We want to sell a remote-controlled cart that carries a 360-degree camera through halls, fairs and dry pavements while it streams live. The buyers are event crews, who now push a tripod on a trolley and get a shaky, tilted picture. We'd build about 40 a year. It's a premium product: picture and safety come before cost, but don't waste money.

The camera is a 143 mm ball of about 1.5 kg, with a 1/4-20 socket in its foot, 86 mm below the lens centre. The cart also carries the crew's 5G router (110 x 52 x 265 mm, 0.7 kg) and video encoder (90 x 24 x 180 mm, 0.25 kg). The lenses must reach at least 1.55 m, with at least 350 mm of powered height change in under 30 seconds. The operator should be able to turn the camera at least 80 degrees each way without turning the cart. The camera has to stay level on a 1:12 ramp whichever way the cart faces, and there should be no visible shake at walking pace. Leave room for the client's colours, visible from all round.

It should do 6 km/h, cross 15 mm sills and cable covers, and stay under 750 mm wide, 1 m long and 40 kg, so it fits doors and two people can lift it. It drives among the public. I want a stop button at least 0.6 m off the floor, a stop within 1.5 m on the level from top speed, and a cart that stays parked on a 1:12 ramp with the power off. Nothing tall may drop or flop over when the power goes. One charge should last an hour of streaming.

The designer's answer:

## What the ramp, the sill and the crowd ask

I size loads at the 40 kg limit. A 1:12 ramp is 4.8° and pulls with 40 × 9.81 × 0.083 = 33 N. A hard bump of 3 g puts about 300 N on one wheel. A camera above 1.55 m makes a tall cart, so tipping and sway matter more than power.

## Main choices

| Question | Chosen | Rejected, and why |
|---|---|---|
| Base | Four 170 mm wheels, front pair steered | Two driven wheels and 75 mm castors: a castor needs a push of 1.33 times its load to climb 15 mm; a 170 mm wheel needs 0.69 |
| Drive | One motor, three differentials | Four hub motors: four controllers, and parking brakes that must fit inside the wheels |
| Levelling | Whole column pivots at 910 mm | Gimbal on top of a fixed mast: its frame stands beside the lenses, and a lens at 1.69 m moves 140 mm sideways on the ramp, against 76 mm |
| Shake | Wire-rope isolators | Coil springs: need separate guides and tethers |
| Lift | In-line actuator and two guide rods | Actuator alone: its round ram can turn, and the camera with it |

## A low car under a tall column

Wheelbase is 570 mm and track 574 mm. Motor, gears and traction packs lie in a 72 mm deep tub between a 4 mm plate and a 3 mm deck. Four 28 × 1 mm posts carry a ring at 745 mm. Eight isolators on it hold a second ring with pan bearing, gimbal and column, about 12.6 kg or 1.6 kg each.

I estimate the centre of mass at 0.43 m with the lift up, so the car tips sideways at 287 / 431 = 0.67 g, or sooner as its springs lean. At about 28° of lock the turning radius is 570 / tan 28° = 1.07 m, and 7.7 km/h would give 0.44 g. The controller therefore drops the speed to 5 km/h at full lock.

Double wishbones, 140 mm between pivots, swing 9° each way: 140 × sin 9° = 22 mm of wheel travel.

## Keeping the column upright without power

The gimbal has no brake, so the column must hang plumb by itself, even with the camera raised. A 2.4 kg steel foot does this, with its centre 580 mm below the pivot: 1.38 kg m. In aluminium the same foot gives 0.47 kg m and the raised column would fall over. Estimated surplus is 1.06 kg m with the lift down, but only 0.14 kg m at the top. The actuator's self-locking screw holds the height. If the column is pushed past its range, the sign box lands on a rubber ring; straight toward a post or the encoder, the foot or the lift's cross piece touches first, at the encoder from about 7°.

## What each axis needs and gets

| Axis | Needs | Gets |
|---|---|---|
| Drive | 9.5 N m about the edge of a 15 mm sill, front axle at 196 N | 0.7 N m × 19.8 = 13.9 N m at the wheels; half as front torque plus the rear wheels' push gives 12.6 N m before losses |
| Steering | 196 N × 0.8 grip × 19 mm (a quarter of the tyre's width) = 3.0 N m to twist both tyres on the spot | 2.7 N m on a 32 mm horn: 84 N × 52 mm = 4.4 N m |
| Roll, pitch | 1.06 × 9.81 × sin 12° = 2.2 N m | Two 1.25 N m motors an axis: 2.5 N m |
| Pan | About 0.15 kg m² × 1.9 rad/s² = 0.3 N m to reach 54°/s in half a second | 0.25 N m through 200:20 teeth: 2.3 N m after losses |
| Lift | 2.5 kg × 9.81 + 4 N from the lead reel = 29 N | 300 N, 20 mm/s |

The 19.8:1 reduction is a 16:40 belt, 17:40 spur gears and 11:37 bevels. A spring-applied 1 N m brake on the layshaft closes when power goes: 1 × 40/17 × 37/11 / 0.085 = 93 N at the tyres.

## Making forty

No piece is needed in more than a few hundred a year, so no mould or die pays.

| Pieces | Material | Process and what it asks |
|---|---|---|
| Chassis plate, deck, lower ring, top and camera plates | 6061 | Laser-cut, drilled; flat, holes square to the face |
| Pillars, posts, guide rods | 6061 | Sawn bar and tube; constant section |
| Housings, gear plates, roll ring, column head | 6061 | Milled; paired bores reachable in one set-up |
| Arms, carriers, knuckles, hubs | 7075 | Milled; rounded inside corners |
| Upper ring, pan ring, motor cans | 6061 | Turned; bearing seats concentric |
| Layshaft | 42CrMo4 | Turned, hobbed, teeth hardened, journals ground |
| Column foot | S235 | Turned, hexagon milled |
| Skirts, column shells, sign box | 5052 | Laser-cut, bent; 1.5 to 2 mm inside radii |
| Front bumper | PA12 | Powder-printed in one piece |

Wheels, differentials, half-shafts, dampers, servo, motors, brake, actuator, isolators, bearings, packs and most electronics are bought. Fifth-scale model-car parts suit this weight and come in small lots.

## Leads across moving joints

The leads up to the column hang in slack loops past the isolators and pan, then pass through the 162 mm pan ring. Each gimbal motor has three loose 3 mm silicone wires, because one thick sleeved lead would not bend inside the sign box. A spring reel feeds the camera as it rises, and clips on the top plate take its pull.

Both buttons are in series ahead of the contactor, brake, tower relay and servo supply, so either one cuts every drive.

## Assembly and service

Axles and gearbox go on the chassis plate first, then steering, electrics, skirts, dampers, deck and wheels. Posts, rings and pan bearing follow. The column is lowered in as a unit onto dowels. Its controllers are plugged up in the open before the sign box covers them. With one skirt off, the packs slide out; the belt also changes with one skirt off, because its pulleys overhang their bearings.

## Check against the brief

| Target | Verdict |
|---|---|
| Carries camera, router and encoder | Met: a 1/4-20 screw for the camera, tape on the posts for the two boxes |
| Lens at 1.55 m, 350 mm travel, 30 s | Met: 1.69 m, 360 mm, 18 s |
| Turn 80° each way | Met: 90° in use, pins at 95° |
| Level on 1:12, any heading | Missed as drawn: a spare coil of lead is in the column's way, see below. With it tied back, 4.8° of ramp + an estimated 0.8° of squat = 5.6°, against 7° allowed |
| No visible shake | To be tested, above all with the lift up |
| 6 km/h | Met: 7.7 km/h |
| 15 mm sills | To be tested: 12.6 N m before losses against 9.5 |
| 750 mm wide, 1 m long | Met: 650 mm wide with the wheels straight, about 690 mm at full lock; 840 mm long |
| 40 kg | Met on estimate: 30 kg, nearer 34 if the pieces are added up; to be weighed |
| Stop button at 0.6 m | Met: 0.72 m |
| Stop in 1.5 m | Not shown yet: 2.14² / (2 × 93/40) = 1.0 m leaves 0.5 m, or 0.24 s, for the brake's delay, which must be measured |
| Drives among the public | Missed: a kerb knock can steer the cart, see below |
| Parks on 1:12 | Missed if one wheel loses grip, see below; 93 N against 33 N while all wheels grip |
| Nothing drops or flops | Lift met: its screw is self-locking. Column missed: it can swing into the encoder when a stop button is pressed at speed, see below; at rest to be tested, with 0.14 kg m in hand |
| One hour | To be tested: router, encoder and camera take up to 72 W of a 150 Wh pack; gimbal power is unmeasured, and so is the drive's use of its 2 × 5.2 × 14.8 = 154 Wh |
| Client's colours | Met: six panels round the sign box |
| Cost | Not costed; quotes for forty are still to be asked for |

**Room to level.** Climbing nose first, the ramp takes 4.8° and the springs squat by an estimated 0.8°. On the inner side of its post the router would stand 61 mm from the column's foot. The column would touch it at 5.7°, the controller would have to stop at 5°, and the camera would lean about 0.6°. The router therefore stands on the outer side, on a tab of the deck, and the controller allows 7° there as on the encoder's side. The spare coil of the router's network lead hangs 70 to 84 mm from the column's axis, and the lift's cross piece reaches 69 mm, so the two would meet when the cart's right side is downhill. The coil must be tied to the outer side of the right post; the model below still has it in the way.

**Other trade-offs.**
- The tyres run 95 mm outboard of the kingpins, so a kerb knock steers the wheel; a sprung servo horn gives way. The cart could swerve into someone, so the kingpins must move out into deeper rims. Drawings must show that these clear the arms at full lock, and a trial at top speed that a knock no longer turns the cart.
- The differentials let the parked car creep if one wheel loses grip. A second 1 N m brake must go on the rear shaft, so that the other axle still holds with 1 × 37/11 / 0.085 = 40 N against 33; room and current for it must be found in the tub. The model below has neither this brake nor the moved kingpins, and each holds up its release.
- If only the traction fuse blew, someone would have to press a stop button to apply the brake. A monitor on the power board therefore cuts the brake's current when the voltage behind that fuse falls below 10 V; a third core in the board's supply lead brings it that voltage, through a 10 kΩ resistor at the fuse, because a short behind an 80 A fuse would burn so thin a core. The second brake must hang on it too. Before release, a test must show that the rolling motor can't hold the brakes open: at 7.7 km/h it makes 4,760 rpm / 800 = 6 V.
- A stop button frees the gimbal while the cart brakes at 93 / 40 = 2.3 m/s². The column would then settle at atan(2.3 / 9.81) = 13°, so it can hit the encoder on the way. Damping that needs no power must be added, such as a relay that shorts the gimbal motors' windings, and the swing worked out with it and with the second brake, which can raise the 13° to 19°; the model has no such damping yet.
- A camera heavier by 0.14 / 0.78 = 0.18 kg would make the raised column top-heavy, so the real one must be weighed before release, and the foot made heavier if need be. The actuator's full 400 mm would leave only 0.04 kg m in hand, so a sleeve inside it stops the lift 40 mm lower, which adds 2.5 × 0.04 = 0.10 kg m.

design.py (build123d, millimetres) builds the pieces and their assembly, and ends with product, the parts list, where each made piece names the folder of its shop programs. Part 1 of 5:

FILE: design.py
"""Four-wheel-drive buggy with an isolated, gimballed lifting column for a 360-degree camera."""

import math

from build123d import *


# Wheels
WHEELBASE, TRACK = 570, 574
TYRE_D, TYRE_W, TREAD_PITCHES, TREAD_DEPTH = 170, 76, 30, 2
AXLE_Z = TYRE_D / 2
RIM_D, RIM_W, BEAD_T, BEAD_SQUEEZE = 120, 66, 5, 1
BEAD_RING_D, BEAD_RING_BORE, BEAD_RING_T, BEAD_SCREW_R, BEAD_SCREWS = 140, 100, 2, 55.5, 6
LUG_W, LUG_H, LUG_NOSE, LUG_START = 7, 8, 52, {-1: 15, 1: 30}
SPOKES, HUB_FACE, HUB_WEB, WHEEL_HEX = 6, 11, 4, 24  # the hub's face lies outboard of the tyre's middle

# Tub
PLATE_T, DECK_T, FLOOR_Z, TUB_H = 4, 3, 49, 72
DECK_Z = FLOOR_Z + TUB_H + DECK_T
TUB_SIDE = [(90, -215), (184, -165), (204, -35), (204, 35), (184, 165), (90, 215)]
TONGUE_W, NOSE_Y, TAIL_Y = 60, 324, 400
SKIRT_T, SKIRT_R, SKIRT_GAP, SKIRT_SCREW_Z = 1, 2, 0.5, (18, 54)
SKIRT_LINE = [(SKIRT_GAP, TUB_SIDE[0][1]), *TUB_SIDE, (SKIRT_GAP, TUB_SIDE[-1][1])]
SHAFT_NOTCH_D, CRANK_SLOT = 22, (60, 8)  # the skirts meet round the couplings and the steering cranks, too closely for a finger
PILLAR, REAR_PILLAR, BUMPER_PILLAR = 10, (30, 196), (42, 372)
FOAM_SIDE, FOAM_LAYERS = [(92, 338), (162, 392), (162, 408)], 4
TAIL_WINDOWS = (345, 392), 32, (52, 84, 114)  # under the foam: along the car, the middle one's half width, and the corners of the outer two
HOOP_X, HOOP_D = 48, 10
HOOP = [(-42, -14), (-135, -22), (-143, 50), (-135, 84), (-90, 113), (-7, 100)]  # from the front axle: along the car, up
HOOP_BARS = [(-139.7, 20), (-142, 44)]
BUMPER_LOW, BUMPER_HIGH, BUMPER_PAD_T = (24, -14), (30, 100), 5
LAMP_Y, LAMP_D = -314, 32

# Axles: x across the car, y toward its middle, z up from the wheels' axis
HOUSING_X, HOUSING_Y, COVER_T, GEAR_ROOM = 27, 33.5, 6, 60
HOUSING_SCREW, COVER_SCREW, PLATE_SCREW_Z = (12, 23), (29, 19), 28
HOUSING_BACK, PLATE_WAIST = (65, 10.5), (22, 19)  # the round end of the housing, and the pinion plate's waist
PIN_PLATE_W, PIN_PLATE_T = 92, 6
DIFF_BEARING_X, DIFF_OUTPUT_D, DIFF_OUTPUT_X = 20, 8, 40
OUTPUT_PIN, OUTPUT_PIN_X, PLUNGE, PIN_SLOT = (3, 16), 34, 1, 3.1  # a shaft slides so far each way on the pin that drives it
BEVEL_MODULE, CROWN_TEETH, BEVEL_TEETH, BEVEL_FACE = 1.5, 37, 11, 8
SNOUT_D, SNOUT_Y, PINION_BEARING_Y, PINION_END_Y = 26, (30.5, 55), (30.5, 48), 70
PINION_SLEEVE = (12.8, 15.2)  # across its ends, which touch the inner rings only, and its middle, by which the spacer centres it for the pinion
TOWER_T, TOWER_BOSS_Y, TOWER_SCREW_X = 8, 12, 14

# Suspension
PIVOT_X, PIVOT_Z, ARM_L, ARM_SWING = 38, 29, 140, 9
ARM_W, LOWER_ARM_T, UPPER_ARM_T, FORK_W, ARM_CHAMFER = 66, 10, 10, 45, 1
PIN_D, PIN_PLAY, PIN_HEAD, E_CLIP = 6, 0.04, (9, 1.5), (5, 11, 0.7)  # DIN 6799 5
PIN_GRIPS = {"Inner hinge pin": 2 * (HOUSING_Y + PIN_PLATE_T), "Outer hinge pin": FORK_W, "Damper pin": ARM_W}
CARRIER_W, CARRIER_H, JAW_Z, KINGPIN_OFFSET = 30, 72, 19.5, 14
OUTER_X = PIVOT_X + ARM_L
KINGPIN_X = OUTER_X + KINGPIN_OFFSET
KNUCKLE_H, HUB_D, HUB_END, HUB_BEARING_X, HUB_CLIP_X = 38, 29, 50.5, (14, 41), 47  # from the kingpin
HUB_FOOT, CLIP_GROOVE = 18, (25.2, 1.3)  # DIN 472 for a bore of 24
KINGPIN_BUSH_D, KINGPIN_BUSH_BORE, KINGPIN_BUSH_L, KINGPIN_SPIGOT, KINGPIN_FLANGE = 8, 4.2, 17.2, 1.5, 1
YOKE_D, YOKE_BASE, HALF_SHAFT_D, STUB_D, STUB_THREAD = 18, 10, 8, 12, 20
CARRIER_BORE, YOKE_ROOM, KNUCKLE_ROOM = YOKE_D + 6, YOKE_D + 5, YOKE_D + 7  # the half shaft's yoke turns clear with arms and knuckle at their stops
ADAPTER_END = TRACK / 2 + HUB_FACE - KINGPIN_X
ADAPTER_L, ADAPTER_HEX_L, ADAPTER_PIN, CROSS_PIN_D = ADAPTER_END - HUB_CLIP_X, 10, 30, 4
SHOCK_TOP, SHOCK_FOOT_X, SHOCK_Y, EYE_W = (66, 101), 122, 17, 9.6
SHOCK_L = math.hypot(SHOCK_FOOT_X - SHOCK_TOP[0], SHOCK_TOP[1] + PIVOT_Z)
SHOCK_LEAN = math.degrees(math.atan2(SHOCK_FOOT_X - SHOCK_TOP[0], SHOCK_TOP[1] + PIVOT_Z))
COLLAR_SEAT, PERCH, PERCH_T, FOOT_TOP, FOOT_THREAD, PISTON_Z, PISTON_T = 39, 20, 3, 24, 10, 50, 5
EYE_END, EYE_H = 6, 11
BUMP_RUBBER = (5, 15, 28)  # bore, outside, length; the damper lands on it at half of its stroke
SPRING_D, SPRING_WIRE, SPRING_COILS, SPRING_PRELOAD = 22.8, 2.2, 7, 17
SPRING_L = round(SHOCK_L - COLLAR_SEAT - PERCH, 1)

# Steering
STEER_ARM, BALL_Z, BALL_SPACER, SERVO_SWING = (-6, 52), 9, 3, (-46, 42)
CRANK_X, CRANK_L, CRANK_T, CRANK_HUB_L, CRANK_BORE = 30, 43, 5.8, 13.6, 10
STEERING_POST_D, STEER_ARM_T, PIVOT_RUN, POST_THREAD = 12, 8, 5.1, 10
TIE_Y = STEER_ARM[1] - WHEELBASE / 2
TIE_X = KINGPIN_X + STEER_ARM[0] - ARM_L
POST_Y = TIE_Y + CRANK_L
LINK_Z, LINK_T, DRAG_L, HORN_L = AXLE_Z + BALL_Z + 4 + BALL_SPACER, 6, 64, 32
CRANK_Z = LINK_Z + LINK_T + 0.1
CRANK_SPREAD = 105  # between a crank's arms; it keeps the drag link inside the skirt
DRAG_FRAME = Pos(CRANK_X, POST_Y) * Rot(0, 0, CRANK_SPREAD - 90)
SERVO_PLACE = Pos((DRAG_FRAME * Pos(CRANK_L, DRAG_L)).position + (HORN_L, 0))  # square to the car: the saver horn can give way until a knuckle meets its carrier
SERVO_EAR_Z, SERVO_HOLES = 40, [(x, y) for x in (-21, 54) for y in (-9, 9)]
TIE_ROD_L, ROD_END_L = 105, 27

# Gearbox
SHAFT_D, SHAFT_FLAT, FLAT_L, SLIDE_FIT = 10, 0.5, 10, 0.02
SHAFT_Y, SHAFT_BODY_D, SHAFT_PIN_Y = (29, 214), 12, 35
CUP_D, CUP_Y, CENTRE_CASE_D = 14.5, (24, 42), 36
KEY, KEY_DEPTH, HUB_KEYWAY, SHORT_KEY, LONG_KEY = 3, 1.8, 6.4, 10, 16  # DIN 6885 for a shaft of 10
MODULE, GEAR_TEETH, PINION_TEETH, GEAR_Y, GEAR_W = 1.5, 40, 17, -11, 12
LAY_X, LAY_D, ROOT_R = MODULE * (GEAR_TEETH + PINION_TEETH) / 2, 12, 0.8
BELT_PITCH, BELT_TEETH, BELT_W, BIG_TEETH, SMALL_TEETH, BELT_CENTRES = 5, 60, 15, 40, 16, 77.64
PULLEY_Y, PULLEY_HUB, PULLEY_L = 52, 8, 28  # the pulleys overhang, so that the belt is changed with only a skirt off
BELT_Y = PULLEY_Y - (PULLEY_L + PULLEY_HUB) / 2
MOTOR_X, MOTOR_D, MOTOR_L, MOTOR_SCREW_R = LAY_X + BELT_CENTRES, 56, 90, 15
MOTOR_PLATE_Y, BEARING_PLATE_Y, GEAR_PLATE_T, MOTOR_WALL = 15, -15, 8, 4
MOTOR_PLATE_FEET, BEARING_PLATE_FEET = (-6, 36, 78), (-6, 50)
COUPLING_L, COUPLING_SCREWS, COUPLING_KEYS = 33, (9.5, 26), (10, 25)
COUPLING_Y = WHEELBASE / 2 - SNOUT_Y[1] + 2
BRAKE_D, BRAKE_L, BRAKE_SCREW_R, BRAKE_FLANGE, BRAKE_DISC, BRAKE_HUB = 56, 32, 24, 3, (40, 5), (17, 12)
BRAKE_Y = BEARING_PLATE_Y - GEAR_PLATE_T
BRAKE_KEY_Y, LAYSHAFT_END = BRAKE_Y - BRAKE_FLANGE - BRAKE_HUB[1] / 2, -40

# Things in and on the tub
PACK_SIZE, PACK_AT, STRAP_OFFSET, STRAP_W = (49, 158, 38), (-119, 31.5), 36, 20
PACK_PLUG, PACK_PLUG_AT = (21, 44, 11), (-174, 100)  # XT90
STOP_W, STOP_T, STOP_LINE, STOP_HOLES = 90, 2, [(0, 22), (0, 0), (22, 0)], (30, 15)
BOARD_AT, BOARD_SIZE, BOARD_HOLES, BOARD_T, STANDOFF_L = (-108, -142), (84, 56), (76, 48), 1.6, 10
BOARD_PLUGS = {"supply": (-35, 0), "main": (-25, 21), "stop": (-12, 21), "coil": (3, 21), "brake": (14, 21), "relay": (25, 21), "servo": (35, 0)}
CONTROLLER_AT, RECEIVER_AT, CONTACTOR_AT, FUSE_AT, FOOT_HOLES = (108, 118), (-40, -120), (-52, 135), (-120, 132), 58
MAIN_BUTTON_AT, CHARGE_SOCKET_AT, DECK_CLIP_AT = (-124, 18), (-100, -2), (-86, -156)
GROMMETS_AT, GROMMET_HOLE = [(150, 45), (-150, 48)], 14
CLIP_BORE, CLIP_T, CLIP_W, CLIP_REACH = 4, 1.2, 10, 10

# Cage and isolators
POST_R, POST_D, POST_WALL = 172, 28, 1
CLAMP_BORE = POST_D + 0.15
CLAMP_H, CLAMP_SCREW, PINCH_X, PINCH_W, SLIT = 20, (-19, 11), 21, 16, 1.6
LOWER_RING_D, LOWER_RING_BORE, LOWER_RING_Z, LOWER_RING_T = 380, 310, 745, 5
UPPER_RING_D, UPPER_RING_TOP, UPPER_RING_T, UPPER_HUB_D, UPPER_HUB_H = 274, 838, 5, 208, 10
ISOLATORS, ISOLATOR_LOW_R, ISOLATOR_HIGH_R, ISOLATOR_TRAVEL = 8, 172, 121, 10
BAR_SIZE, BAR_SCREW, ROPE_X, ROPE_D, LOOP_W = (30, 12, 10), 9.5, 3.2, 4, 76
BAR_LOW_Z, BAR_HIGH_Z = LOWER_RING_Z + LOWER_RING_T, UPPER_RING_TOP - UPPER_RING_T - BAR_SIZE[2]
BUTTON_ANGLE, BUTTON_DROP, BUTTON_BRACKET_W, BUTTON_SCREWS = 54, 26, 44, (13, 15)  # the stop button hangs from the lower ring at hand height
BUTTON_BRACKET_LINE, BUTTON_HOLE = [(0, 48), (0, 0), (22, 0)], 16.2

# Pan
PAN, PAN_RANGE = -36, 95  # the head stands turned to the chassis; the controller homes it on a stop pin, and then keeps 5 degrees short of both
PAN_STOP_R, PAN_PIN, PAN_PIN_DEPTH, PAN_PILOT = 101, (4, 16), 9, 2
PAN_BEARING = (177.8, 190.5, 6.35)
PAN_BORE, PAN_FLANGE_D, PAN_FLANGE_Z, PAN_FLANGE_T, PAN_SCREW_R = 162, 196, 840, 7, 85
RETAINER_D, RETAINER_T, RETAINER_SCREW_R, RING_SCREWS = 213, 1.5, 101.5, 6
RING_TEETH, PAN_TEETH, RING_GEAR_Z, RING_GEAR_W = 200, 20, 820, 6
PAN_MOTOR_R, PAN_MOTOR_ANGLE, PAN_MOTOR_Z, PAN_BRACKET_SCREW = (RING_TEETH + PAN_TEETH) / 2, 67.5, 810, (19, 8)
PAN_PINION_Z, PAN_PINION_HUB, PAN_BRACKET_T = 813.5, 11, 3
PAN_MOTOR_L, PAN_MOTOR_SCREW, PAN_MOTOR_BOSS, PAN_MOTOR_SHAFT = 62, 8.5, 12, 4

# Gimbal: x along the sign box, z up from the point where roll and pitch cross
GIMBAL_Z, GIMBAL_RANGE = 910, 12
RING_X, RING_Y, RING_H, WALL, WALL_GAP = 81, 45, 34, 10, 2
BRACKET_X, BRACKET_FOOT_Y, BRACKET_FOOT_T = RING_X + WALL_GAP + WALL, 33, 9
DOWEL, DOWEL_Y, DOWEL_PLAY = (3, 10), 14, 0.03
SPIGOT_D, CAN_SCREW, CAN_D, CAN_L, CAN_FLOOR, STACK_Z = 26, 19, 74, 42, 3, 10
STATOR_D, STACK_L, ROTOR_BORE, HUB_HOLE, HUB_HOLE_R = 70, 18, 40, 11, 13
TRUNNION_D, TRUNNION_END, TRUNNION_FLAT, TRUNNION_SEAT = 12, -22, -18, -3
COVER_SPIGOT, ENCODER_Z, ENCODER_SIZE, ENCODER_HOLES, MAGNET_Z = 6, 41, (32, 22), 24, 34
COVER_TOP, COVER_RECESS, LEAD_HOLE_Y, MAGNET_POCKET = ENCODER_Z + 3, 58, -20, (6.1, 2)
PHASE_WIRE, LEAD_BEND = 3, 15  # a silicone wire of 1.5 mm2; the radius on which a roll motor's leads leave its grommet
BUFFER_D, BUFFER_BORE, BUFFER_T, BUFFER_NOTCH = 266, 214, 3, 10

# Column and lift
COLUMN_AF, COLUMN_CORNER, SHELL_T, SHELL_R, SHELL_GAP = 66, 2.5, 2, 2, 11
COLUMN_Z, FOOT_D, FOOT_SHOULDER, FOOT_H, FOOT_POCKET, FOOT_SEAT = 300, 82, 42, 66, (15, 9), (38.25, 3)
SHELL_Z, SHELL_TOP, SHELL_HOLES = COLUMN_Z + FOOT_SHOULDER, 885, (8, 6)
FOOT_SCREW_Z, HEAD_SCREW_Z = 354, (866, 878)
HEAD_SPIGOT_Z, HEAD_POCKET, WING_D = 858, 52, 34
TUBE_D, TUBE_TOP, RAM_D, RAM_TOP, LIFT_RANGE = 38, 1070, 20, 1195, (-35, 325)  # at its lowest the cross piece is 25 above the foot; 40 more at the top would leave the column almost top-heavy
ROD_X, ROD_D, ROD_WALL, ROD_COAT, PLUG_L, PLUG_HEAD = 48, 16, 1, 0.04, 18, 2
CROSS_Z, CROSS_T, CROSS_L = 426, 6, 138
SLEEVE_D, SLEEVE_COLLAR, SLEEVE_BORE, SLEEVE_TOP, GUIDE_BUSH, TUBE_BORE = 26, (30, 3), 17, 998, (16, 18, 20), TUBE_D + 0.15
STANDOFF_R, STANDOFFS, STANDOFF_STUD, TRAY_T = 24, (30, 20), 8, 3  # below and above the tray
TRAY_Z = GIMBAL_Z + RING_H / 2 + STANDOFFS[0]
TRAY_EDGE = [(74, -96), (74, -72), (38, -72), (38, -46), (29, -37), (29, 45), (46, 62), (93, 62), (93, 98), (-29, 98), (-29, -37), (-38, -46), (-38, -96)]
TRAY_UNITS = {"Gimbal controller": ((70, 44, 17), (0, -70)), "Lift driver": ((56, 40, 17), (0, 76)), "Tower relay": ((28, 22, 17), (58, -84))}  # size and place
UNIT_SCREW_INSET, REEL, REEL_AT, REEL_SCREWS = 5, (22, 56, 56), (84, 74), (-4, 18)
BOX_X, BOX_Y, BOX_SIDE, BOX_H, BOX_T, BOX_R = 165, 128, 91, 112, 1.5, 1.5
WINDOW_MARGIN, WINDOW_H, WINDOW_R = 20, 82, 6  # behind the panels, to keep the column's head light
BOX_TOP = TRAY_Z + TRAY_T + STANDOFFS[1] + BOX_T
PANEL_T, PANEL_MARGIN, BOX_GROMMET_AT = 1, 3, (84, 52)
TRIM_WEIGHT, TRIM_WEIGHT_AT = (38, 76, 4), (6, -68)  # inside the wall opposite the reel, which it balances
COLLAR_D, COLLAR_BORE, COLLAR_H = 60, TUBE_D + 0.5, 10
FLANGE_D, FLANGE_T, FLANGE_HUB, TOP_PLATE_D, TOP_PLATE_Z, TOP_PLATE_T = 75, 3, 30, 124, 1211, 6
GUIDE_ROD_L = TOP_PLATE_Z - CROSS_Z - CROSS_T - 2 * PLUG_HEAD
LEAD_CLIP_R, LEAD_CLIP_ANGLES = 53, (30, -65)
BALLS, BALL_R, BALL_D, BALL_H = 8, 30, 18, 24
CAMERA_PLATE_D, CAMERA_PLATE_T = 78, 4
CAMERA_PLATE_Z = TOP_PLATE_Z + TOP_PLATE_T + BALL_H
STUD_D, STUD_L, STUD_SOCKET, CAMERA_SCREW_L, STEM_THREAD = 6.35, 4.5, 5.5, 38.1, 12  # 1/4-20 tripod screw and socket, ISO 1222
STEM_L = CAMERA_SCREW_L - STUD_L - CAMERA_PLATE_T
CAMERA_D, CAMERA_FOOT, CAMERA_TURN = 143, 86, -18
CAMERA_Z = CAMERA_PLATE_Z + CAMERA_PLATE_T + STEM_L + CAMERA_FOOT

# Streaming equipment, taped to the posts
POWER_PACK, POWER_PACK_AT, POWER_PACK_TURN = (236, 140, 150), (53, -61), -57
ROUTER, ROUTER_AT, ROUTER_R, ROUTER_LID = (110, 52, 265), (-31, 216), 24, 9  # flat against the outer side of the rear post, out of the column's way
ROUTER_TAB = [(-86, 205), (-20, 205), (-20, 242), (-86, 242, 20)]  # of the deck, under the router
ROUTER_PORTS = {42: 13, 65: 10, 92: 9, 112: 5}  # height: diameter
ENCODER_BOX, ENCODER_SHIFT, AERIAL_X, AERIAL_Z, ADAPTER_BOX, PENDANT = (90, 24, 180), 14, 21, (50, 160), (40, 22, 75), (46, 24, 118)
RADIO_ANGLE, BEACON, BEACON_R, TAPE_T, COUPLER_AT, COUPLER_L = 157.5, (32, 40, 24), 206, 0.5, (70, 18, 1114), 30

# Standard parts
PITCH = {2.5: 0.45, 3: 0.5, 4: 0.7, 5: 0.8, 6: 1, STUD_D: 1.27, 8: 1.25, 10: 1.5}
CLEAR = {2.5: 2.9, 3: 3.4, 4: 4.5, 5: 5.5, 6: 6.6, 8: 9, 10: 10.5}
BEARINGS = {6800: (10, 19, 5), 6801: (12, 21, 5), 6802: (15, 24, 5), 6901: (12, 24, 6)}
SEATS = {size: outside - 0.01 for size, (_, outside, _) in BEARINGS.items()}  # M7
LEAD_IN = 0.5

X, Y, Z = Vector(1, 0, 0), Vector(0, 1, 0), Vector(0, 0, 1)
UP, DOWN = (Align.CENTER, Align.CENTER, Align.MIN), (Align.CENTER, Align.CENTER, Align.MAX)
BOTH = (-1, 1)


# ---------------------------------------------------------------- features

def on(x=0, y=0, z=0, way=Z):
    """A place on a face that looks along way."""
    return Location(Plane((x, y, z), x_dir=Y if abs(way.X) > 0.99 else X - way * way.X, z_dir=way))


def around(radius, count, z=0, way=Z, start=0):
    return [Rot(0, 0, start + k * 360 / count) * on(radius, 0, z, way) for k in range(count)]


def boss(d, height, *places):
    with Locations(*places):
        Cylinder(d / 2, height, align=UP)


def hole(d, depth, *places):
    with Locations(*places):
        Cylinder(d / 2, depth, align=DOWN, mode=Mode.SUBTRACT)


def lead_in(d, *places):
    """The chamfer at the mouth of a bore."""
    with Locations(*places):
        Cone(d / 2, d / 2 + LEAD_IN, LEAD_IN, align=DOWN, mode=Mode.SUBTRACT)


def fitted_bore(d, depth, *places):
    hole(d, depth, *places)
    lead_in(d, *places)


def tapped(m, depth, *places):
    """A blind thread, with the tapping drill two pitches deeper."""
    hole(m, depth, *places)
    hole(round(m - PITCH[m], 1), depth + 2 * PITCH[m], *places)


def countersunk(m, depth, *places):
    """A clearance hole for an ISO 10642 head."""
    hole(CLEAR[m], depth, *places)
    with Locations(*places):
        Cone(m / 2, 1.12 * m, 0.62 * m, align=DOWN, mode=Mode.SUBTRACT)


def block(xs, ys, zs, mode=Mode.ADD):
    with Locations((min(xs), min(ys), min(zs))):
        Box(*(max(span) - min(span) for span in (xs, ys, zs)), align=Align.MIN, mode=mode)


def outline(corners, plane=Plane.XY):
    """A sketch through corners (x, y), or (x, y, radius) where one is rounded."""
    with BuildSketch(plane) as sketch:
        Polygon(*[c[:2] for c in corners], align=None)
        for x, y, r in (c for c in corners if len(c) == 3):
            fillet(sketch.vertices().sort_by_distance((x, y, 0))[0], r)
    return sketch.sketch


def section(*corners):
    """Half the section of a turned piece, as (radius, z)."""
    return outline(corners, Plane.XZ)


def about_x(half):
    return [*half, *[(c[0], -c[1], *c[2:]) for c in half[::-1] if c[1]]]


def about_y(half):
    return [*half, *[(-c[0], *c[1:]) for c in half[::-1] if c[0]]]


def wrapped(discs, grow=0, plane=Plane.XY):
    """The taut outline round discs (x, y, radius), given anticlockwise."""
    runs = []
    for (x0, y0, r0), (x1, y1, r1) in zip(discs, [*discs[1:], discs[0]]):
        out = math.atan2(y1 - y0, x1 - x0) - math.acos((r0 - r1) / math.hypot(x1 - x0, y1 - y0))
        runs.append(out)
    with BuildSketch(plane) as sketch:
        with BuildLine():
            rim = lambda disc, a: (disc[0] + (disc[2] + grow) * math.cos(a), disc[1] + (disc[2] + grow) * math.sin(a))
            for k, disc in enumerate(discs):
                turn = (runs[k] - runs[k - 1]) % math.tau
                ThreePointArc(rim(disc, runs[k - 1]), rim(disc, runs[k] - turn / 2), rim(disc, runs[k]))
                Line(rim(disc, runs[k]), rim(discs[(k + 1) % len(discs)], runs[k]))
        make_face()
    return sketch.sketch


def polar(radius, angle):
    return radius * math.cos(angle), radius * math.sin(angle)


def gear_teeth(module, teeth, plane, backlash=0.1):
    """Involute teeth of 20 degrees; a tooth stands on +x."""
    pitch = module * teeth / 2
    base, root, tip = pitch * math.cos(math.radians(20)), pitch - 1.25 * module, pitch + module
    involute = lambda r: math.tan(a := math.acos(min(base / r, 1))) - a
    half = lambda r: (math.pi * module / 2 - backlash) / (2 * pitch) + involute(pitch) - involute(r)
    low = max(base, root + 0.3 * module)
    flank, foot = (low, (low + tip) / 2, tip), half(low) + 0.2 * module / root
    fill = [(low, half(low)), (root + 0.2 * module, half(low) + 0.02 * module / root)][:2 if teeth < 50 else 1] + [(root, foot)]
    edges = []
    for k in range(teeth):
        a, b = k * math.tau / teeth, (k + 1) * math.tau / teeth
        edges += [Edge.make_three_point_arc(*[polar(r, a + s * half(r)) for r in flank]) for s in BOTH]
        edges.append(Edge.make_line(*[polar(tip, a + s * half(tip)) for s in BOTH]))
        floor = [polar(r, a + turn) for r, turn in fill] + [polar(r, b - turn) for r, turn in fill[::-1]]
        edges += [Edge.make_line(p, q) for p, q in zip(floor, floor[1:])]
    return plane * Face(Wire(edges))


def inset(line, by):
    """An open line moved to its left."""
    ways = [(Vector(b) - Vector(a)).normalized() for a, b in zip(line, line[1:])]
    lefts = [Z.cross(w) for w in (ways[0], *ways, ways[-1])]
    return [tuple(Vector(p) + (m + n) * (by / (1 + m.dot(n))))[:2] for p, m, n in zip(line, lefts, lefts[1:])]


def bent_strip(outside, thickness, radius, plane=Plane.XY):
    """The section of a sheet whose outside follows a line that bends to the left."""
    inside = inset(outside, thickness)[::-1]
    rounded = lambda line, r: [line[0], *[(*p, r) for p in line[1:-1]], line[-1]]
    return outline(rounded(outside, radius + thickness) + rounded(inside, radius), plane)


def facet(a, b):
    """The middle of the side from a to b of an anticlockwise outline; x looks out."""
    return Pos((a[0] + b[0]) / 2, (a[1] + b[1]) / 2) * Rot(0, 0, math.degrees(math.atan2(b[1] - a[1], b[0] - a[0])) - 90)


def shock_length(swing):
    reach = polar(SHOCK_FOOT_X - PIVOT_X, math.radians(swing))
    return math.hypot(PIVOT_X + reach[0] - SHOCK_TOP[0], SHOCK_TOP[1] + PIVOT_Z - reach[1])


SHOCK_BUMP, SHOCK_DROOP = SHOCK_L - shock_length(ARM_SWING), shock_length(-ARM_SWING) - SHOCK_L
SKIRT_FACETS = [facet(*TUB_SIDE[k:k + 2]) for k in (0, 2, 4)]
SKIRT_PILLARS = [Rot(0, 0, turn) * f * Pos(-SKIRT_T - PILLAR / 2, 0) for turn in (0, 180) for f in SKIRT_FACETS]
FREE_PILLARS = [Pos(s * x, y) for x, y in (REAR_PILLAR, BUMPER_PILLAR) for s in BOTH]
PILLARS = SKIRT_PILLARS + FREE_PILLARS
STEERING_POSTS = [Pos(s * CRANK_X, POST_Y) for s in BOTH]
HOUSING_FEET = {end: [Pos(s * HOUSING_SCREW[0], end * WHEELBASE / 2 + t * HOUSING_SCREW[1]) for s in BOTH for t in BOTH] for end in BOTH}
TOWER_FEET = [Pos(s * TOWER_SCREW_X, end * WHEELBASE / 2) for end in BOTH for s in BOTH]
GEARBOX_FEET = [Pos(x, MOTOR_PLATE_Y + GEAR_PLATE_T / 2) for x in MOTOR_PLATE_FEET] + [Pos(x, BEARING_PLATE_Y - GEAR_PLATE_T / 2) for x in BEARING_PLATE_FEET]
SERVO_FEET = [SERVO_PLACE * Pos(p) for p in SERVO_HOLES]
BOARD_FEET = [Pos(BOARD_AT) * p for p in GridLocations(*BOARD_HOLES, 2, 2)]
PACKS = [Pos(PACK_AT[0], s * PACK_AT[1]) * Rot(0, 0, -90) for s in BOTH]
STRAPS = [p * Pos(0, s * STRAP_OFFSET) for p in PACKS for s in BOTH]
PACK_STOP = Pos(PACK_AT[0], 0) * Rot(0, 0, -90) * Pos(0, PACK_SIZE[1] / 2 + 0.5)
PACK_STOP_FEET = [PACK_STOP * Pos(s * STOP_HOLES[0], STOP_HOLES[1]) for s in BOTH]
SWITCHGEAR = [Pos(CONTACTOR_AT) * Rot(0, 0, 90), Pos(FUSE_AT)]
SWITCHGEAR_FEET = [p * Pos(s * FOOT_HOLES / 2, 0) for p in SWITCHGEAR for s in BOTH]
POSTS = [p * Rot(0, 0, 90) for p in around(POST_R, 4)]
CLAMP_FEET = [p * Pos(CLAMP_SCREW[0], s * CLAMP_SCREW[1]) for p in POSTS for s in BOTH]
ISOLATOR_FEET = {r: [p * Pos(s * BAR_SCREW, 0) for p in around(r, ISOLATORS) for s in BOTH] for r in (ISOLATOR_LOW_R, ISOLATOR_HIGH_R)}
BUTTON_BRACKET = Rot(0, 0, BUTTON_ANGLE - 90) * Pos(0, LOWER_RING_D / 2) * Rot(180, 0, 0)
BUTTON_FEET = [on(s * BUTTON_SCREWS[0], BUTTON_SCREWS[1], STOP_T) for s in BOTH]
PAN_STOP_ANGLE = PAN_RANGE + math.degrees(math.asin(PAN_PIN[0] / PAN_STOP_R))
PAN_STOPS = [Rot(0, 0, s * PAN_STOP_ANGLE) * Pos(0, PAN_STOP_R) for s in BOTH]
PAN_FINGER = on(0, PAN_FLANGE_D / 2, PAN_FLANGE_Z + PAN_FLANGE_T / 2 - UPPER_RING_TOP, Y)
PAN_MOTOR = Rot(0, 0, PAN_MOTOR_ANGLE) * Pos(PAN_MOTOR_R, 0)
PAN_MOTOR_HOLES = around(PAN_MOTOR_SCREW, 4, start=45)
PAN_BRACKET_FEET = [Pos(PAN_BRACKET_SCREW[0], s * PAN_BRACKET_SCREW[1]) for s in BOTH]
BRACKET_FEET = [Pos(s * (BRACKET_X - WALL / 2), t * BRACKET_FOOT_Y) for s in BOTH for t in BOTH]
BRACKET_DOWELS = [Pos(s * (BRACKET_X - WALL / 2), t * DOWEL_Y) for s in BOTH for t in BOTH]
STANDOFF_FEET = around(STANDOFF_R, 4, start=45)
REEL_FEET = [Pos(0, y) for y in REEL_SCREWS]
LEAD_CLIPS = [Rot(0, 0, angle - 90) * Pos(0, LEAD_CLIP_R) for angle in LEAD_CLIP_ANGLES]
BOX_CORNERS = inset([(-BOX_SIDE, -BOX_Y), *about_y([(BOX_SIDE, -BOX_Y), (BOX_X, 0), (BOX_SIDE, BOX_Y)]), (BOX_SIDE, -BOX_Y)], PANEL_T)[1:-1]
BOX_ROOF = inset([BOX_CORNERS[-1], *BOX_CORNERS, BOX_CORNERS[0]], BOX_T + BOX_R)[1:-1]
BOX_SIDES = [(facet(a, b), math.dist(a, b)) for a, b in zip(BOX_CORNERS, BOX_CORNERS[1:] + BOX_CORNERS[:1])]
WINDOW_SIDES = (0, 2, 3, 5)  # the trim weight's wall and the one opposite stay whole


def above(z, places):
    return [Pos(0, 0, z) * p for p in places]


def below(z, places):
    return [Pos(0, 0, z) * p * Rot(180, 0, 0) for p in places]


def unit_feet(piece):
    """Where a unit on the tray has its threads: at its four corners, or at both ends of a small one."""
    length, width, _ = (size - 2 * UNIT_SCREW_INSET for size in TRAY_UNITS[piece][0])
    return GridLocations(length, width, 2, 2 if width > 30 else 1).local_locations


TRAY_FEET = [Pos(at) * p for piece, (_, at) in TRAY_UNITS.items() for p in unit_feet(piece)]


# ---------------------------------------------------------------- tub

def tub_outline(tail):
    nose, waist = TONGUE_W / 2, TUB_SIDE[-1][1]
    side = [(*p, SKIRT_R + SKIRT_T) for p in TUB_SIDE]
    return outline(about_y([(nose, -NOSE_Y, 4), (nose, -waist, 12), *side, (nose, waist, 12), *tail]))


def make_chassis_plate():
    spade, ((near, far), half, (inner, narrow, wide)) = FOAM_SIDE[0], TAIL_WINDOWS
    with BuildPart() as plate:
        extrude(tub_outline([(TONGUE_W / 2, spade[1], 8), (*spade, 6), (spade[0] + 40, TAIL_Y, 6)]), PLATE_T)
        windows = [[(s * inner, near, 4), (s * narrow, near, 4), (s * wide, far, 4), (s * inner, far, 4)] for s in BOTH]
        for window in [*windows, about_y([(half - 18, near + 8, 4), (half, far, 4)])]:
            extrude(outline(window), PLATE_T, dir=Z, mode=Mode.SUBTRACT)
        countersunk(4, PLATE_T, *below(0, PILLARS + STEERING_POSTS + HOUSING_FEET[-1] + HOUSING_FEET[1] + GEARBOX_FEET + SERVO_FEET))
        countersunk(3, PLATE_T, *below(0, BOARD_FEET))
        hole(4, PLATE_T, *above(PLATE_T, PACK_STOP_FEET + SWITCHGEAR_FEET))  # tapped M4
        with BuildSketch():  # slots for the pack straps
            with Locations(*STRAPS), GridLocations(PACK_SIZE[0] + 4, 0, 2, 1):
                SlotOverall(STRAP_W + 6, 4, rotation=90)
        extrude(amount=PLATE_T, mode=Mode.SUBTRACT)
    return plate.part


def make_deck():
    x, y = BUMPER_PILLAR
    with BuildPart() as deck:
        extrude(tub_outline([(TONGUE_W / 2, FOAM_SIDE[0][1], 8), (x + 18, y - 12, 8), (x + 18, y + 14, 8)]), DECK_T)
        extrude(outline(ROUTER_TAB), DECK_T, dir=Z)
        countersunk(4, DECK_T, *above(DECK_T, PILLARS + STEERING_POSTS + HOUSING_FEET[-1] + HOUSING_FEET[1]))
        countersunk(4, DECK_T, *below(0, TOWER_FEET))
        hole(CLEAR[5], DECK_T, *above(DECK_T, CLAMP_FEET))
        hole(4, DECK_T, on(*DECK_CLIP_AT, DECK_T))  # tapped M4
        for d, at in ((22.2, MAIN_BUTTON_AT), (12.2, CHARGE_SOCKET_AT), *[(GROMMET_HOLE, at) for at in GROMMETS_AT]):
            hole(d, DECK_T, on(*at, DECK_T))
    return deck.part


def make_pillar():
    with BuildPart() as pillar:
        Box(PILLAR, PILLAR, TUB_H, align=UP)
        tapped(4, 10, on(z=TUB_H), on(way=-Z))
        hole(4, PILLAR, *[on(PILLAR / 2, 0, z, X) for z in SKIRT_SCREW_Z])  # tapped M4 for the skirt
    return pillar.part


def make_skirt():
    with BuildPart() as skirt:
        extrude(bent_strip(SKIRT_LINE, SKIRT_T, SKIRT_R, Plane.XY.offset(SKIRT_GAP)), TUB_H - 2 * SKIRT_GAP)
        with BuildSketch(Plane.XZ):
            with Locations((0, AXLE_Z - FLOOR_Z)):
                Circle(SHAFT_NOTCH_D / 2)
            with Locations((0, CRANK_Z + CRANK_T / 2 - FLOOR_Z)):
                RectangleRounded(2 * CRANK_SLOT[0], CRANK_SLOT[1], 3)
        extrude(amount=WHEELBASE, both=True, mode=Mode.SUBTRACT)
        hole(CLEAR[5], SKIRT_T, *[f * on(0, 0, z, X) for f in SKIRT_FACETS for z in SKIRT_SCREW_Z])
    return skirt.part


def make_bumper_foam():
    with BuildPart() as foam:
        extrude(outline(about_y([(*p, 5) for p in FOAM_SIDE])), TUB_H / FOAM_LAYERS)
        hole(14.2, TUB_H, *[on(s * BUMPER_PILLAR[0], BUMPER_PILLAR[1], TUB_H) for s in BOTH])  # on the pillars' corners
    return foam.part


def make_front_bumper():
    pads = ((BUMPER_LOW, -HOUSING_Y - PIN_PLATE_T), (BUMPER_HIGH, -TOWER_T / 2))
    with BuildPart() as bumper:
        for side in BOTH:
            with BuildLine() as hoop:
                FilletPolyline(*[(side * HOOP_X, y, z) for y, z in HOOP], radius=14)
            with BuildSketch(Plane(hoop.line @ 0, z_dir=hoop.line % 0)):
                Circle(HOOP_D / 2)
            sweep()
        boss(HOOP_D - 2, 2 * HOOP_X, *[on(-HOOP_X, y, z, X) for y, z in HOOP_BARS])
        for (x, z), y in pads:  # screwed to the pin plate and to the shock tower
            with BuildSketch(Plane.XZ.offset(-y)):
                with Locations((0, z)):
                    SlotCenterToCenter(2 * HOOP_X, HOOP_D + 3)
            extrude(amount=BUMPER_PAD_T)
            hole(CLEAR[4], BUMPER_PAD_T, *[on(s * x, y, z, Y) for s in BOTH])
    return bumper.part


def make_pack_stop():
    with BuildPart() as stop:
        extrude(bent_strip(STOP_LINE, STOP_T, SKIRT_R, Plane.YZ), STOP_W / 2, both=True)
        hole(CLEAR[4], STOP_T, *[on(s * STOP_HOLES[0], STOP_HOLES[1], STOP_T) for s in BOTH])
    return stop.part


def make_power_board():
    with BuildPart() as board:
        with BuildSketch():
            RectangleRounded(*BOARD_SIZE, 3)
            with GridLocations(*BOARD_HOLES, 2, 2):
                Circle(1.6, mode=Mode.SUBTRACT)
        extrude(amount=BOARD_T)
    return board.part


# ---------------------------------------------------------------- axles

def make_axle_housing():
    face, (_, seat, width) = HOUSING_X - COVER_T, BEARINGS[6802]
    with BuildPart() as housing:
        block((HOUSING_BACK[1] - HOUSING_X, face), (-HOUSING_Y, HOUSING_Y), (-TUB_H / 2, TUB_H / 2))
        boss(*HOUSING_BACK, on(-HOUSING_X, way=X))
        mouth = on(face, way=X)
        fitted_bore(GEAR_ROOM, face + DIFF_BEARING_X, mouth)
        fitted_bore(SEATS[6802], width, on(-DIFF_BEARING_X, way=X))
        hole(seat - 4, 2 * HOUSING_X, mouth)
        fitted_bore(SNOUT_D, 10, on(0, HOUSING_Y, 0, Y))
        tapped(3, 8, *[on(face, s * COVER_SCREW[0], t * COVER_SCREW[1], X) for s in BOTH for t in BOTH])
        tapped(5, 12, *[on(0, s * HOUSING_Y, t * PLATE_SCREW_Z, Y * s) for s in BOTH for t in BOTH])
        tapped(4, 9, *[on(s * HOUSING_SCREW[0], t * HOUSING_SCREW[1], u * TUB_H / 2, Z * u) for s in BOTH for t in BOTH for u in BOTH])
    return housing.part


def make_axle_cover():
    face, (_, seat, width) = HOUSING_X - COVER_T, BEARINGS[6802]
    with BuildPart() as cover:
        block((face, HOUSING_X), (0.2 - HOUSING_Y, HOUSING_Y - 0.2), (0.2 - TUB_H / 2, TUB_H / 2 - 0.2))
        boss(GEAR_ROOM - 0.06, 2, on(face, way=-X))
        fitted_bore(SEATS[6802], DIFF_BEARING_X + width - face + 2, on(face - 2, way=-X))
        hole(seat - 4, COVER_T, on(HOUSING_X, way=X))
        countersunk(3, COVER_T, *[on(HOUSING_X, s * COVER_SCREW[0], t * COVER_SCREW[1], X) for s in BOTH for t in BOTH])
    return cover.part


def pin_plate(side, waist=()):
    """The plate that holds one end of the four inner hinge pins, on that side of the housing."""
    face, half = side * (HOUSING_Y + PIN_PLATE_T), PIN_PLATE_W / 2
    corners = about_y([(half, -TUB_H / 2, 7), *waist, (half, TUB_H / 2, 7)])
    extrude(outline(corners, Plane.XZ.offset(-face)), PIN_PLATE_T, dir=Y * -side)
    hole(PIN_D, PIN_PLATE_T, *[on(s * PIVOT_X, face, t * PIVOT_Z, Y * side) for s in BOTH for t in BOTH])
    hole(CLEAR[5], PIN_PLATE_T, *[on(0, face, t * PLATE_SCREW_Z, Y * side) for t in BOTH])


def make_pin_plate():
    with BuildPart() as plate:
        pin_plate(-1)
        hole(4, PIN_PLATE_T, *[on(s * BUMPER_LOW[0], -HOUSING_Y, BUMPER_LOW[1], Y) for s in BOTH])  # tapped M4 for the bumper
    return plate.part


def make_pinion_plate():
    _, seat, width = BEARINGS[6800]
    with BuildPart() as plate:
        (x, z), half = PLATE_WAIST, PIN_PLATE_W / 2
        pin_plate(1, [(half, -z, 7), (x, -z, 10), (x, z, 10), (half, z, 7)])
        boss(SNOUT_D - 0.04, SNOUT_Y[1] - SNOUT_Y[0], on(0, SNOUT_Y[0], 0, Y))
        fitted_bore(SEATS[6800], PINION_BEARING_Y[1] + width - SNOUT_Y[0], on(0, SNOUT_Y[0], 0, -Y))
        hole(seat - 3, 5, on(0, SNOUT_Y[1], 0, Y))
    return plate.part


def make_pinion_spacer():
    _, seat, width = BEARINGS[6800]
    with BuildPart() as spacer:  # between the outer rings
        length = PINION_BEARING_Y[1] - PINION_BEARING_Y[0] - width
        boss(seat - 0.1, length, on())
        hole(seat - 3, length, on(z=length))
    return spacer.part


def make_pinion_sleeve():
    end, belly = (d / 2 for d in PINION_SLEEVE)
    with BuildPart() as sleeve:  # between the inner rings, so that the pinion is pressed in against an anvil, and not through the balls
        length = PINION_BEARING_Y[1] - PINION_BEARING_Y[0] - BEARINGS[6800][2]
        revolve(section((0, 0), (end, 0), (belly, belly - end), (belly, length - belly + end), (end, length), (0, length)), Axis.Z)
        fitted_bore(SHAFT_D + 0.2, length, on(z=length), on(way=-Z))
    return sleeve.part


def make_shock_tower():
    foot, (x, z) = DECK_Z - AXLE_Z, SHOCK_TOP
    with BuildPart() as tower:
        side = [(23, foot), (23, foot + 22, 20), (x + 8, z - 8, 7), (x + 8, z + 8, 7)]
        extrude(outline(about_y(side), Plane.XZ), TOWER_T / 2, both=True)
        extrude(outline(about_y([(10, foot + 22, 5), (44, z - 10, 4)]), Plane.XZ), TOWER_T, both=True, mode=Mode.SUBTRACT)
        boss(12, 2 * TOWER_BOSS_Y, *[on(s * x, -TOWER_BOSS_Y, z, Y) for s in BOTH])
        hole(5, 2 * TOWER_BOSS_Y, *[on(s * x, TOWER_BOSS_Y, z, Y) for s in BOTH])  # tapped M5 for the dampers
        hole(4, TOWER_T, *[on(s * BUMPER_HIGH[0], TOWER_T / 2, BUMPER_HIGH[1], Y) for s in BOTH])  # tapped M4 for the bumper
        tapped(4, 10, *[on(s * TOWER_SCREW_X, 0, foot, -Z) for s in BOTH])
    return tower.part


# ---------------------------------------------------------------- suspension

def fork(tip):
    """The outer end of an arm, from its edge round to its middle."""
    gap = CARRIER_W / 2 + 0.25
    return [(ARM_L + tip, FORK_W / 2, 2), (ARM_L + tip, gap, 2), (ARM_L - 12, gap, 3.5)]


def arm_pin_holes():
    hole(PIN_D, ARM_W, on(0, ARM_W / 2, 0, Y))
    hole(PIN_D, FORK_W, on(ARM_L, FORK_W / 2, 0, Y))


def make_lower_arm():
    half, foot, t = ARM_W / 2, SHOCK_FOOT_X - PIVOT_X, LOWER_ARM_T / 2
    with BuildPart() as arm:
        edge = [(12, 19, 5), (-6, 19, 2), (-6, half, 2), (foot + 12, half, 20), (ARM_L - 10, FORK_W / 2, 20)]
        extrude(outline(about_x(edge + fork(6))), t, both=True)
        windows = [about_x([(19, 17, 3.5), (58, 0, 3.5)]), about_x([(foot + 18, 22, 3.5), (ARM_L - 19, 12, 3.5)])]
        for s in BOTH:
            windows.append([(18, s * (half - 7), 3.5), (foot - 17, s * 3, 3.5), (foot - 17, s * (half - 7), 3.5)])
            windows.append([(foot + dx, s * (SHOCK_Y + dy), 3.5) for dx, dy in ((-12, -5), (12, -5), (12, 5), (-12, 5))])  # for a damper's foot
        for window in windows:
            extrude(outline(window), t, both=True, mode=Mode.SUBTRACT)
        chamfer(arm.faces().sort_by(Axis.Z)[-1].edges(), ARM_CHAMFER)
        arm_pin_holes()
        hole(PIN_D, ARM_W, on(foot, half, 0, Y))
    return arm.part


def make_upper_arm():
    half = ARM_W / 2
    with BuildPart() as arm:
        inside = [(ARM_L - 26, 0, 12), (72, half - 1.5, 22), (24, half - 1.5, 12), (11, 21, 5), (-5.5, 21, 2)]
        outside = [(-5.5, half, 2), (13, half, 8), (22, half + 6, 18), (75, half + 6, 30), (ARM_L - 26, FORK_W / 2, 20)]
        extrude(outline(about_x(inside + outside + fork(5.5))), UPPER_ARM_T / 2, both=True)
        chamfer(arm.faces().sort_by(Axis.Z)[-1].edges(), ARM_CHAMFER)
        arm_pin_holes()
    return arm.part


def make_carrier():
    top, tip = CARRIER_H / 2, KINGPIN_OFFSET + 7.5
    with BuildPart() as carrier:
        side = [(2.4, JAW_Z, 5.3), (tip, JAW_Z), (tip, top, 2), (-7, top, 6)]
        extrude(outline(about_x(side), Plane.XZ), CARRIER_W / 2, both=True)
        chamfer([edge for face in carrier.faces().filter_by(Axis.Y) for edge in face.edges()], ARM_CHAMFER)
        hole(CARRIER_BORE, 10, on(-7, way=-X))
        hole(PIN_D, CARRIER_W, *[on(0, CARRIER_W / 2, s * PIVOT_Z, Y) for s in BOTH])
        hole(KINGPIN_BUSH_D, CARRIER_H, on(KINGPIN_OFFSET, 0, top))
    return carrier.part


def hub_bore(x, back, room):
    """Room for the universal joint at x, two 6901 bearings against a lip, and their circlip."""
    seat, mouth = BEARINGS[6901][1], on(x + HUB_END, way=X)
    fitted_bore(SEATS[6901], HUB_END - HUB_BEARING_X[0], mouth)
    hole(seat - 3, HUB_END, mouth)
    hole(*CLIP_GROOVE, on(x + HUB_CLIP_X, way=-X))
    hole(room, x + HUB_BEARING_X[0] - 2 - back, on(back, way=-X))


def make_knuckle():
    half, (x, y) = KNUCKLE_H / 2, STEER_ARM
    with BuildPart() as knuckle:
        body = wrapped([(0, 0, 8), (15, -15, 3), (15, 15, 3)])
        extrude(body, half, both=True)
        boss(HUB_D, HUB_END - HUB_FOOT, on(HUB_FOOT, way=X))
        with BuildSketch() as arm:  # steering arm
            add([body, wrapped([(x, y, 6), (8, 12, 6), (15, 15, 3)])])
            fillet(arm.vertices().sort_by_distance((2, 11, 0))[0], 5.5)
        extrude(amount=STEER_ARM_T / 2, both=True)
        boss(8, 2 * (BALL_Z - 4), on(x, y, 4 - BALL_Z))
        hub_bore(0, -8, KNUCKLE_ROOM)
        hole(4, KNUCKLE_H, on(z=half))  # tapped M4 for the kingpin screws
        hole(KINGPIN_BUSH_D, KINGPIN_SPIGOT, *[on(z=s * half, way=Z * s) for s in BOTH])  # the bushes bear here, and not on their screws
        hole(5, 2 * BALL_Z, on(x, y, BALL_Z))  # tapped M5 for the rod end
    return knuckle.part


def make_rear_hub():
    top, face = CARRIER_H / 2, KINGPIN_OFFSET + HUB_FOOT
    with BuildPart() as hub:
        side = [(face, 16), (12, JAW_Z, 8), (7, top, 6), (-7, top, 6)]
        extrude(outline(about_x(side), Plane.XZ), CARRIER_W / 2, both=True)
        boss(HUB_D, HUB_END - HUB_FOOT, on(face, way=X))
        hub_bore(KINGPIN_OFFSET, -7, YOKE_ROOM)
        hole(PIN_D, CARRIER_W, *[on(0, CARRIER_W / 2, s * PIVOT_Z, Y) for s in BOTH])
    return hub.part


def make_kingpin_bush():
    r, bore, foot = KINGPIN_BUSH_D / 2 - 0.025, KINGPIN_BUSH_BORE / 2, -KINGPIN_SPIGOT
    flange, top = KINGPIN_BUSH_L, KINGPIN_BUSH_L + KINGPIN_FLANGE
    with BuildPart() as bush:
        revolve(section((bore, foot), (r - 0.3, foot), (r, foot + 0.3), (r, flange), (5.5, flange), (5.5, top), (bore, top)), Axis.Z)
    return bush.part

def make_hub_spacer():
    _, seat, width = BEARINGS[6901]
    with BuildPart() as spacer:  # between the outer rings
        length = HUB_BEARING_X[1] - HUB_BEARING_X[0] - width
        boss(seat - 0.1, length, on())
        hole(seat - 3, length, on(z=length))
    return spacer.part


def make_hub_sleeve():
    with BuildPart() as sleeve:  # between the inner rings, so that the wheel nut does not load the balls
        length = HUB_BEARING_X[1] - HUB_BEARING_X[0] - BEARINGS[6901][2]
        boss(15.5, length, on())
        hole(STUB_D + 0.2, length, on(z=length))
    return sleeve.part


def make_wheel_adapter():
    neck = ADAPTER_L - ADAPTER_HEX_L
    with BuildPart() as adapter:
        revolve(section((0, 0), (7.5, 0), (7.5, 4.5), (10, 4.5), (11, 5.5), (11, neck), (0, neck)), Axis.Z)
        with BuildSketch(Plane.XY.offset(neck)):  # 24 mm wheel hexagon
            RegularPolygon(WHEEL_HEX / 2, 6, major_radius=False)
        extrude(amount=ADAPTER_L - neck)
        hole(STUB_D, ADAPTER_L, on(z=ADAPTER_L))
        hole(CROSS_PIN_D, 22, on(0, 11, ADAPTER_PIN, Y))
    return adapter.part


def make_shock_foot():
    with BuildPart() as foot:
        spigot = SPRING_D / 2 - SPRING_WIRE - 0.2
        eye = [(0, -EYE_END), (5.5, -EYE_END), (6.5, 1 - EYE_END), (6.5, PERCH - PERCH_T)]
        revolve(section(*eye, (12, PERCH - PERCH_T), (12, PERCH), (spigot, PERCH), (spigot, FOOT_TOP), (0, FOOT_TOP)), Axis.Z)
        for s in BOTH:
            block((-7, 7), (s * EYE_W / 2, s * 7), (-EYE_END, EYE_H), Mode.SUBTRACT)
        hole(PIN_D, EYE_W, on(0, EYE_W / 2, 0, Y))
        tapped(5, FOOT_THREAD, on(z=FOOT_TOP))
    return foot.part


def make_shock_spring():
    with BuildPart() as spring:
        boss(SPRING_D, SPRING_L, on())
        hole(SPRING_D - 2 * SPRING_WIRE, SPRING_L, on(z=SPRING_L))
    return spring.part


# ---------------------------------------------------------------- wheels, bought

def lug_wedge(side, root, tip):
    """The ends of a wedge from the hub's face to a lug on that side; they reach in to the radii root and tip."""
    z, wall = side * (RIM_W / 2 - LUG_H), RIM_D / 2 - 0.6
    ends = ((root, LUG_W / 2 + abs(z - HUB_FACE) * math.tan(math.radians(3)), HUB_FACE), (tip, LUG_W / 2, z))
    return [Face(Wire.make_polygon([(x, y, height) for x, y in about_x([(inner, half), (wall, half)])])) for inner, half, height in ends]


def make_rim():
    r, half, bead, parting = RIM_D / 2, RIM_W / 2, RIM_W / 2 - BEAD_T + BEAD_SQUEEZE, Plane.XY.offset(HUB_FACE)
    with BuildPart() as rim:  # a moulding, whose walls taper away from the hub's face
        outside = [(r - 0.1, -half), (r, -bead), (r + 1.5, -bead), (r + 2, HUB_FACE), (r + 1.7, bead), (r, bead), (r - 0.1, half)]
        revolve(section(*outside, (r - 1.55, half), (r - 1.8, HUB_FACE), (r - 1.35, -half)), Axis.Z)
        with BuildSketch(parting):  # hub and spokes
            Circle(19)
            with PolarLocations(37, SPOKES):
                Rectangle(44, 9)
        extrude(amount=HUB_WEB, taper=2)
        with BuildSketch(parting):  # the socket's wall, and a rib behind each spoke
            RegularPolygon(WHEEL_HEX / 2 + 3.5, 6, major_radius=False)
            with PolarLocations(37, SPOKES):
                Rectangle(44, 3)
        extrude(amount=-8, taper=1)
        with BuildSketch(parting):
            RegularPolygon(WHEEL_HEX / 2 + 0.15, 6, major_radius=False)
        extrude(amount=-8, mode=Mode.SUBTRACT)
        hole(CLEAR[10], HUB_WEB, on(z=HUB_FACE + HUB_WEB))
        for s in BOTH:  # lugs for the bead rings' screws, each at the end of a pad on the wall
            lug = [outline(about_x([(r - 0.6, LUG_W / 2 - draft), (LUG_NOSE + draft, LUG_W / 2 - draft, 3)]), Plane.XY.offset(s * z)) for z, draft in ((half - LUG_H, 0), (half, 0.15))]
            for place in around(0, BEAD_SCREWS, start=LUG_START[s]):
                loft([place * end for end in lug_wedge(s, r - 2.1, r - 2.45)])
                loft([place * end for end in lug])
            hole(2.3, LUG_H, *around(BEAD_SCREW_R, BEAD_SCREWS, s * half, Z * s, LUG_START[s]))
    return rim.part


def make_bead_ring():
    with BuildPart() as ring:
        boss(BEAD_RING_D, BEAD_RING_T, on())
        hole(BEAD_RING_BORE, BEAD_RING_T, on(z=BEAD_RING_T))
        hole(3.2, BEAD_RING_T, *around(BEAD_SCREW_R, BEAD_SCREWS, BEAD_RING_T))
    return ring.part


def make_tyre():
    r, seat, side, face = TYRE_D / 2, RIM_D / 2, TYRE_W / 2, RIM_W / 2
    ring = BEAD_RING_D / 2 + 0.5
    with BuildPart() as tyre:
        outside = [(r, 14), (r - 2, side, 8), (ring + 1, side), (ring, face), (seat, face), (seat, face - BEAD_T)]
        inside = [(ring + 2, face - BEAD_T), (r - 5.5, face - BEAD_T - 3)]
        revolve(section(*about_x(outside + inside)), Axis.Z)
        for z in (-15, 0, 15):  # running grooves
            revolve(section((r - TREAD_DEPTH, z - 1), (r + 1, z - 1.5), (r + 1, z + 1.5), (r - TREAD_DEPTH, z + 1)), Axis.Z, mode=Mode.SUBTRACT)
        for s in BOTH:  # chevrons, and the shoulder blocks between them
            with Locations(*[p * Rot(s * 35, 0, 0) for p in around(r + 0.2, TREAD_PITCHES, s * 7.5)]):
                Box(2 * TREAD_DEPTH, 3, 18, mode=Mode.SUBTRACT)
            with Locations(*[p * Rot(-s * 15, -s * 7, 0) for p in around(r - 1, TREAD_PITCHES, s * 27, start=180 / TREAD_PITCHES)]):
                Box(2 * TREAD_DEPTH, 3, 23, mode=Mode.SUBTRACT)
    return tyre.part


def make_tyre_insert():
    with BuildPart() as insert:  # stretched onto the rim
        half = RIM_W / 2 - BEAD_T - 3.5
        revolve(section(*about_x([(RIM_D / 2 + 0.25, half), (TYRE_D / 2 - 5.5, half)])), Axis.Z)
    return insert.part


# ---------------------------------------------------------------- steering

def make_steering_post():
    r, journal, shoulder = STEERING_POST_D / 2, CRANK_BORE / 2 - 0.025, CRANK_Z - FLOOR_Z
    with BuildPart() as post:
        revolve(section((0, 0), (r, 0), (r, shoulder), (journal, shoulder), (journal, TUB_H - 0.5), (journal - 0.5, TUB_H), (0, TUB_H)), Axis.Z)
        tapped(4, POST_THREAD, on(z=TUB_H), on(way=-Z))
    return post.part


def make_steering_crank():
    ends = [polar(CRANK_L, math.radians(CRANK_SPREAD - 90)), (0, -CRANK_L)]
    with BuildPart() as crank:
        with BuildSketch() as arms:
            add([wrapped([(0, 0, 9), (*end, 6)]) for end in ends])
            fillet(arms.vertices().sort_by_distance((9, -7, 0))[0], 8)
        extrude(amount=CRANK_T)
        boss(15, CRANK_HUB_L, on())
        hole(CRANK_BORE, CRANK_HUB_L, on(z=CRANK_HUB_L))
        hole(PIVOT_RUN, CRANK_T, *[on(*end, CRANK_T) for end in ends])
    return crank.part


def make_cross_plate():
    with BuildPart() as plate:
        with BuildSketch():
            SlotCenterToCenter(2 * TIE_X, 16)
        extrude(amount=LINK_T)
        hole(4, LINK_T, *[on(s * CRANK_X, 0, LINK_T) for s in BOTH])  # tapped M4
        hole(PIVOT_RUN, LINK_T, *[on(s * TIE_X, 0, LINK_T) for s in BOTH])
    return plate.part


def make_drag_link():
    with BuildPart() as link:
        with BuildSketch():
            SlotCenterToCenter(DRAG_L, 12, rotation=90)
        extrude(amount=LINK_T)
        hole(4, LINK_T, *[on(0, s * DRAG_L / 2, LINK_T) for s in BOTH])  # tapped M4
    return link.part


# ---------------------------------------------------------------- gearbox

GEAR_SEATS = {6802: (0, 20), 6800: (LAY_X, 16)}  # place and lip of the centre differential's and the layshaft's bearings
BRAKE_SCREWS = around(BRAKE_SCREW_R, 3)


def gear_plate(corners, side, feet):
    """A wall on y = 0 whose bearing seats open toward -side."""
    extrude(outline(corners, Plane.XZ), GEAR_PLATE_T, dir=Y * side)
    for size, (x, lip) in GEAR_SEATS.items():
        mouth = on(x, 0, 0, Y * -side)
        fitted_bore(SEATS[size], BEARINGS[size][2], mouth)
        hole(lip, GEAR_PLATE_T, mouth)
    tapped(4, 10, *[on(x, side * GEAR_PLATE_T / 2, -TUB_H / 2, -Z) for x in feet])


def make_motor_plate():
    floor, end = -TUB_H / 2, MOTOR_X + 26
    with BuildPart() as plate:
        gear_plate([(-17, floor), (end, floor), (end, 26, 14), (MOTOR_X - 30, 26, 20), (LAY_X + 16, 17, 20), (-17, 17, 12)], 1, MOTOR_PLATE_FEET)
        block((MOTOR_X - 32, end), (MOTOR_WALL, GEAR_PLATE_T), (floor, -floor), Mode.SUBTRACT)
        extrude(outline(about_x([(LAY_X + 17, 12, 6), (MOTOR_X - 38, 15, 6)]), Plane.XZ), -GEAR_PLATE_T, mode=Mode.SUBTRACT)
        with BuildSketch(Plane.XZ):  # the motor slides to tighten the belt
            with Locations((MOTOR_X, 0)):
                SlotCenterToCenter(4, 14)
                with GridLocations(0, 2 * MOTOR_SCREW_R, 1, 2):
                    SlotCenterToCenter(4, CLEAR[4])
        extrude(amount=-GEAR_PLATE_T, mode=Mode.SUBTRACT)
    return plate.part
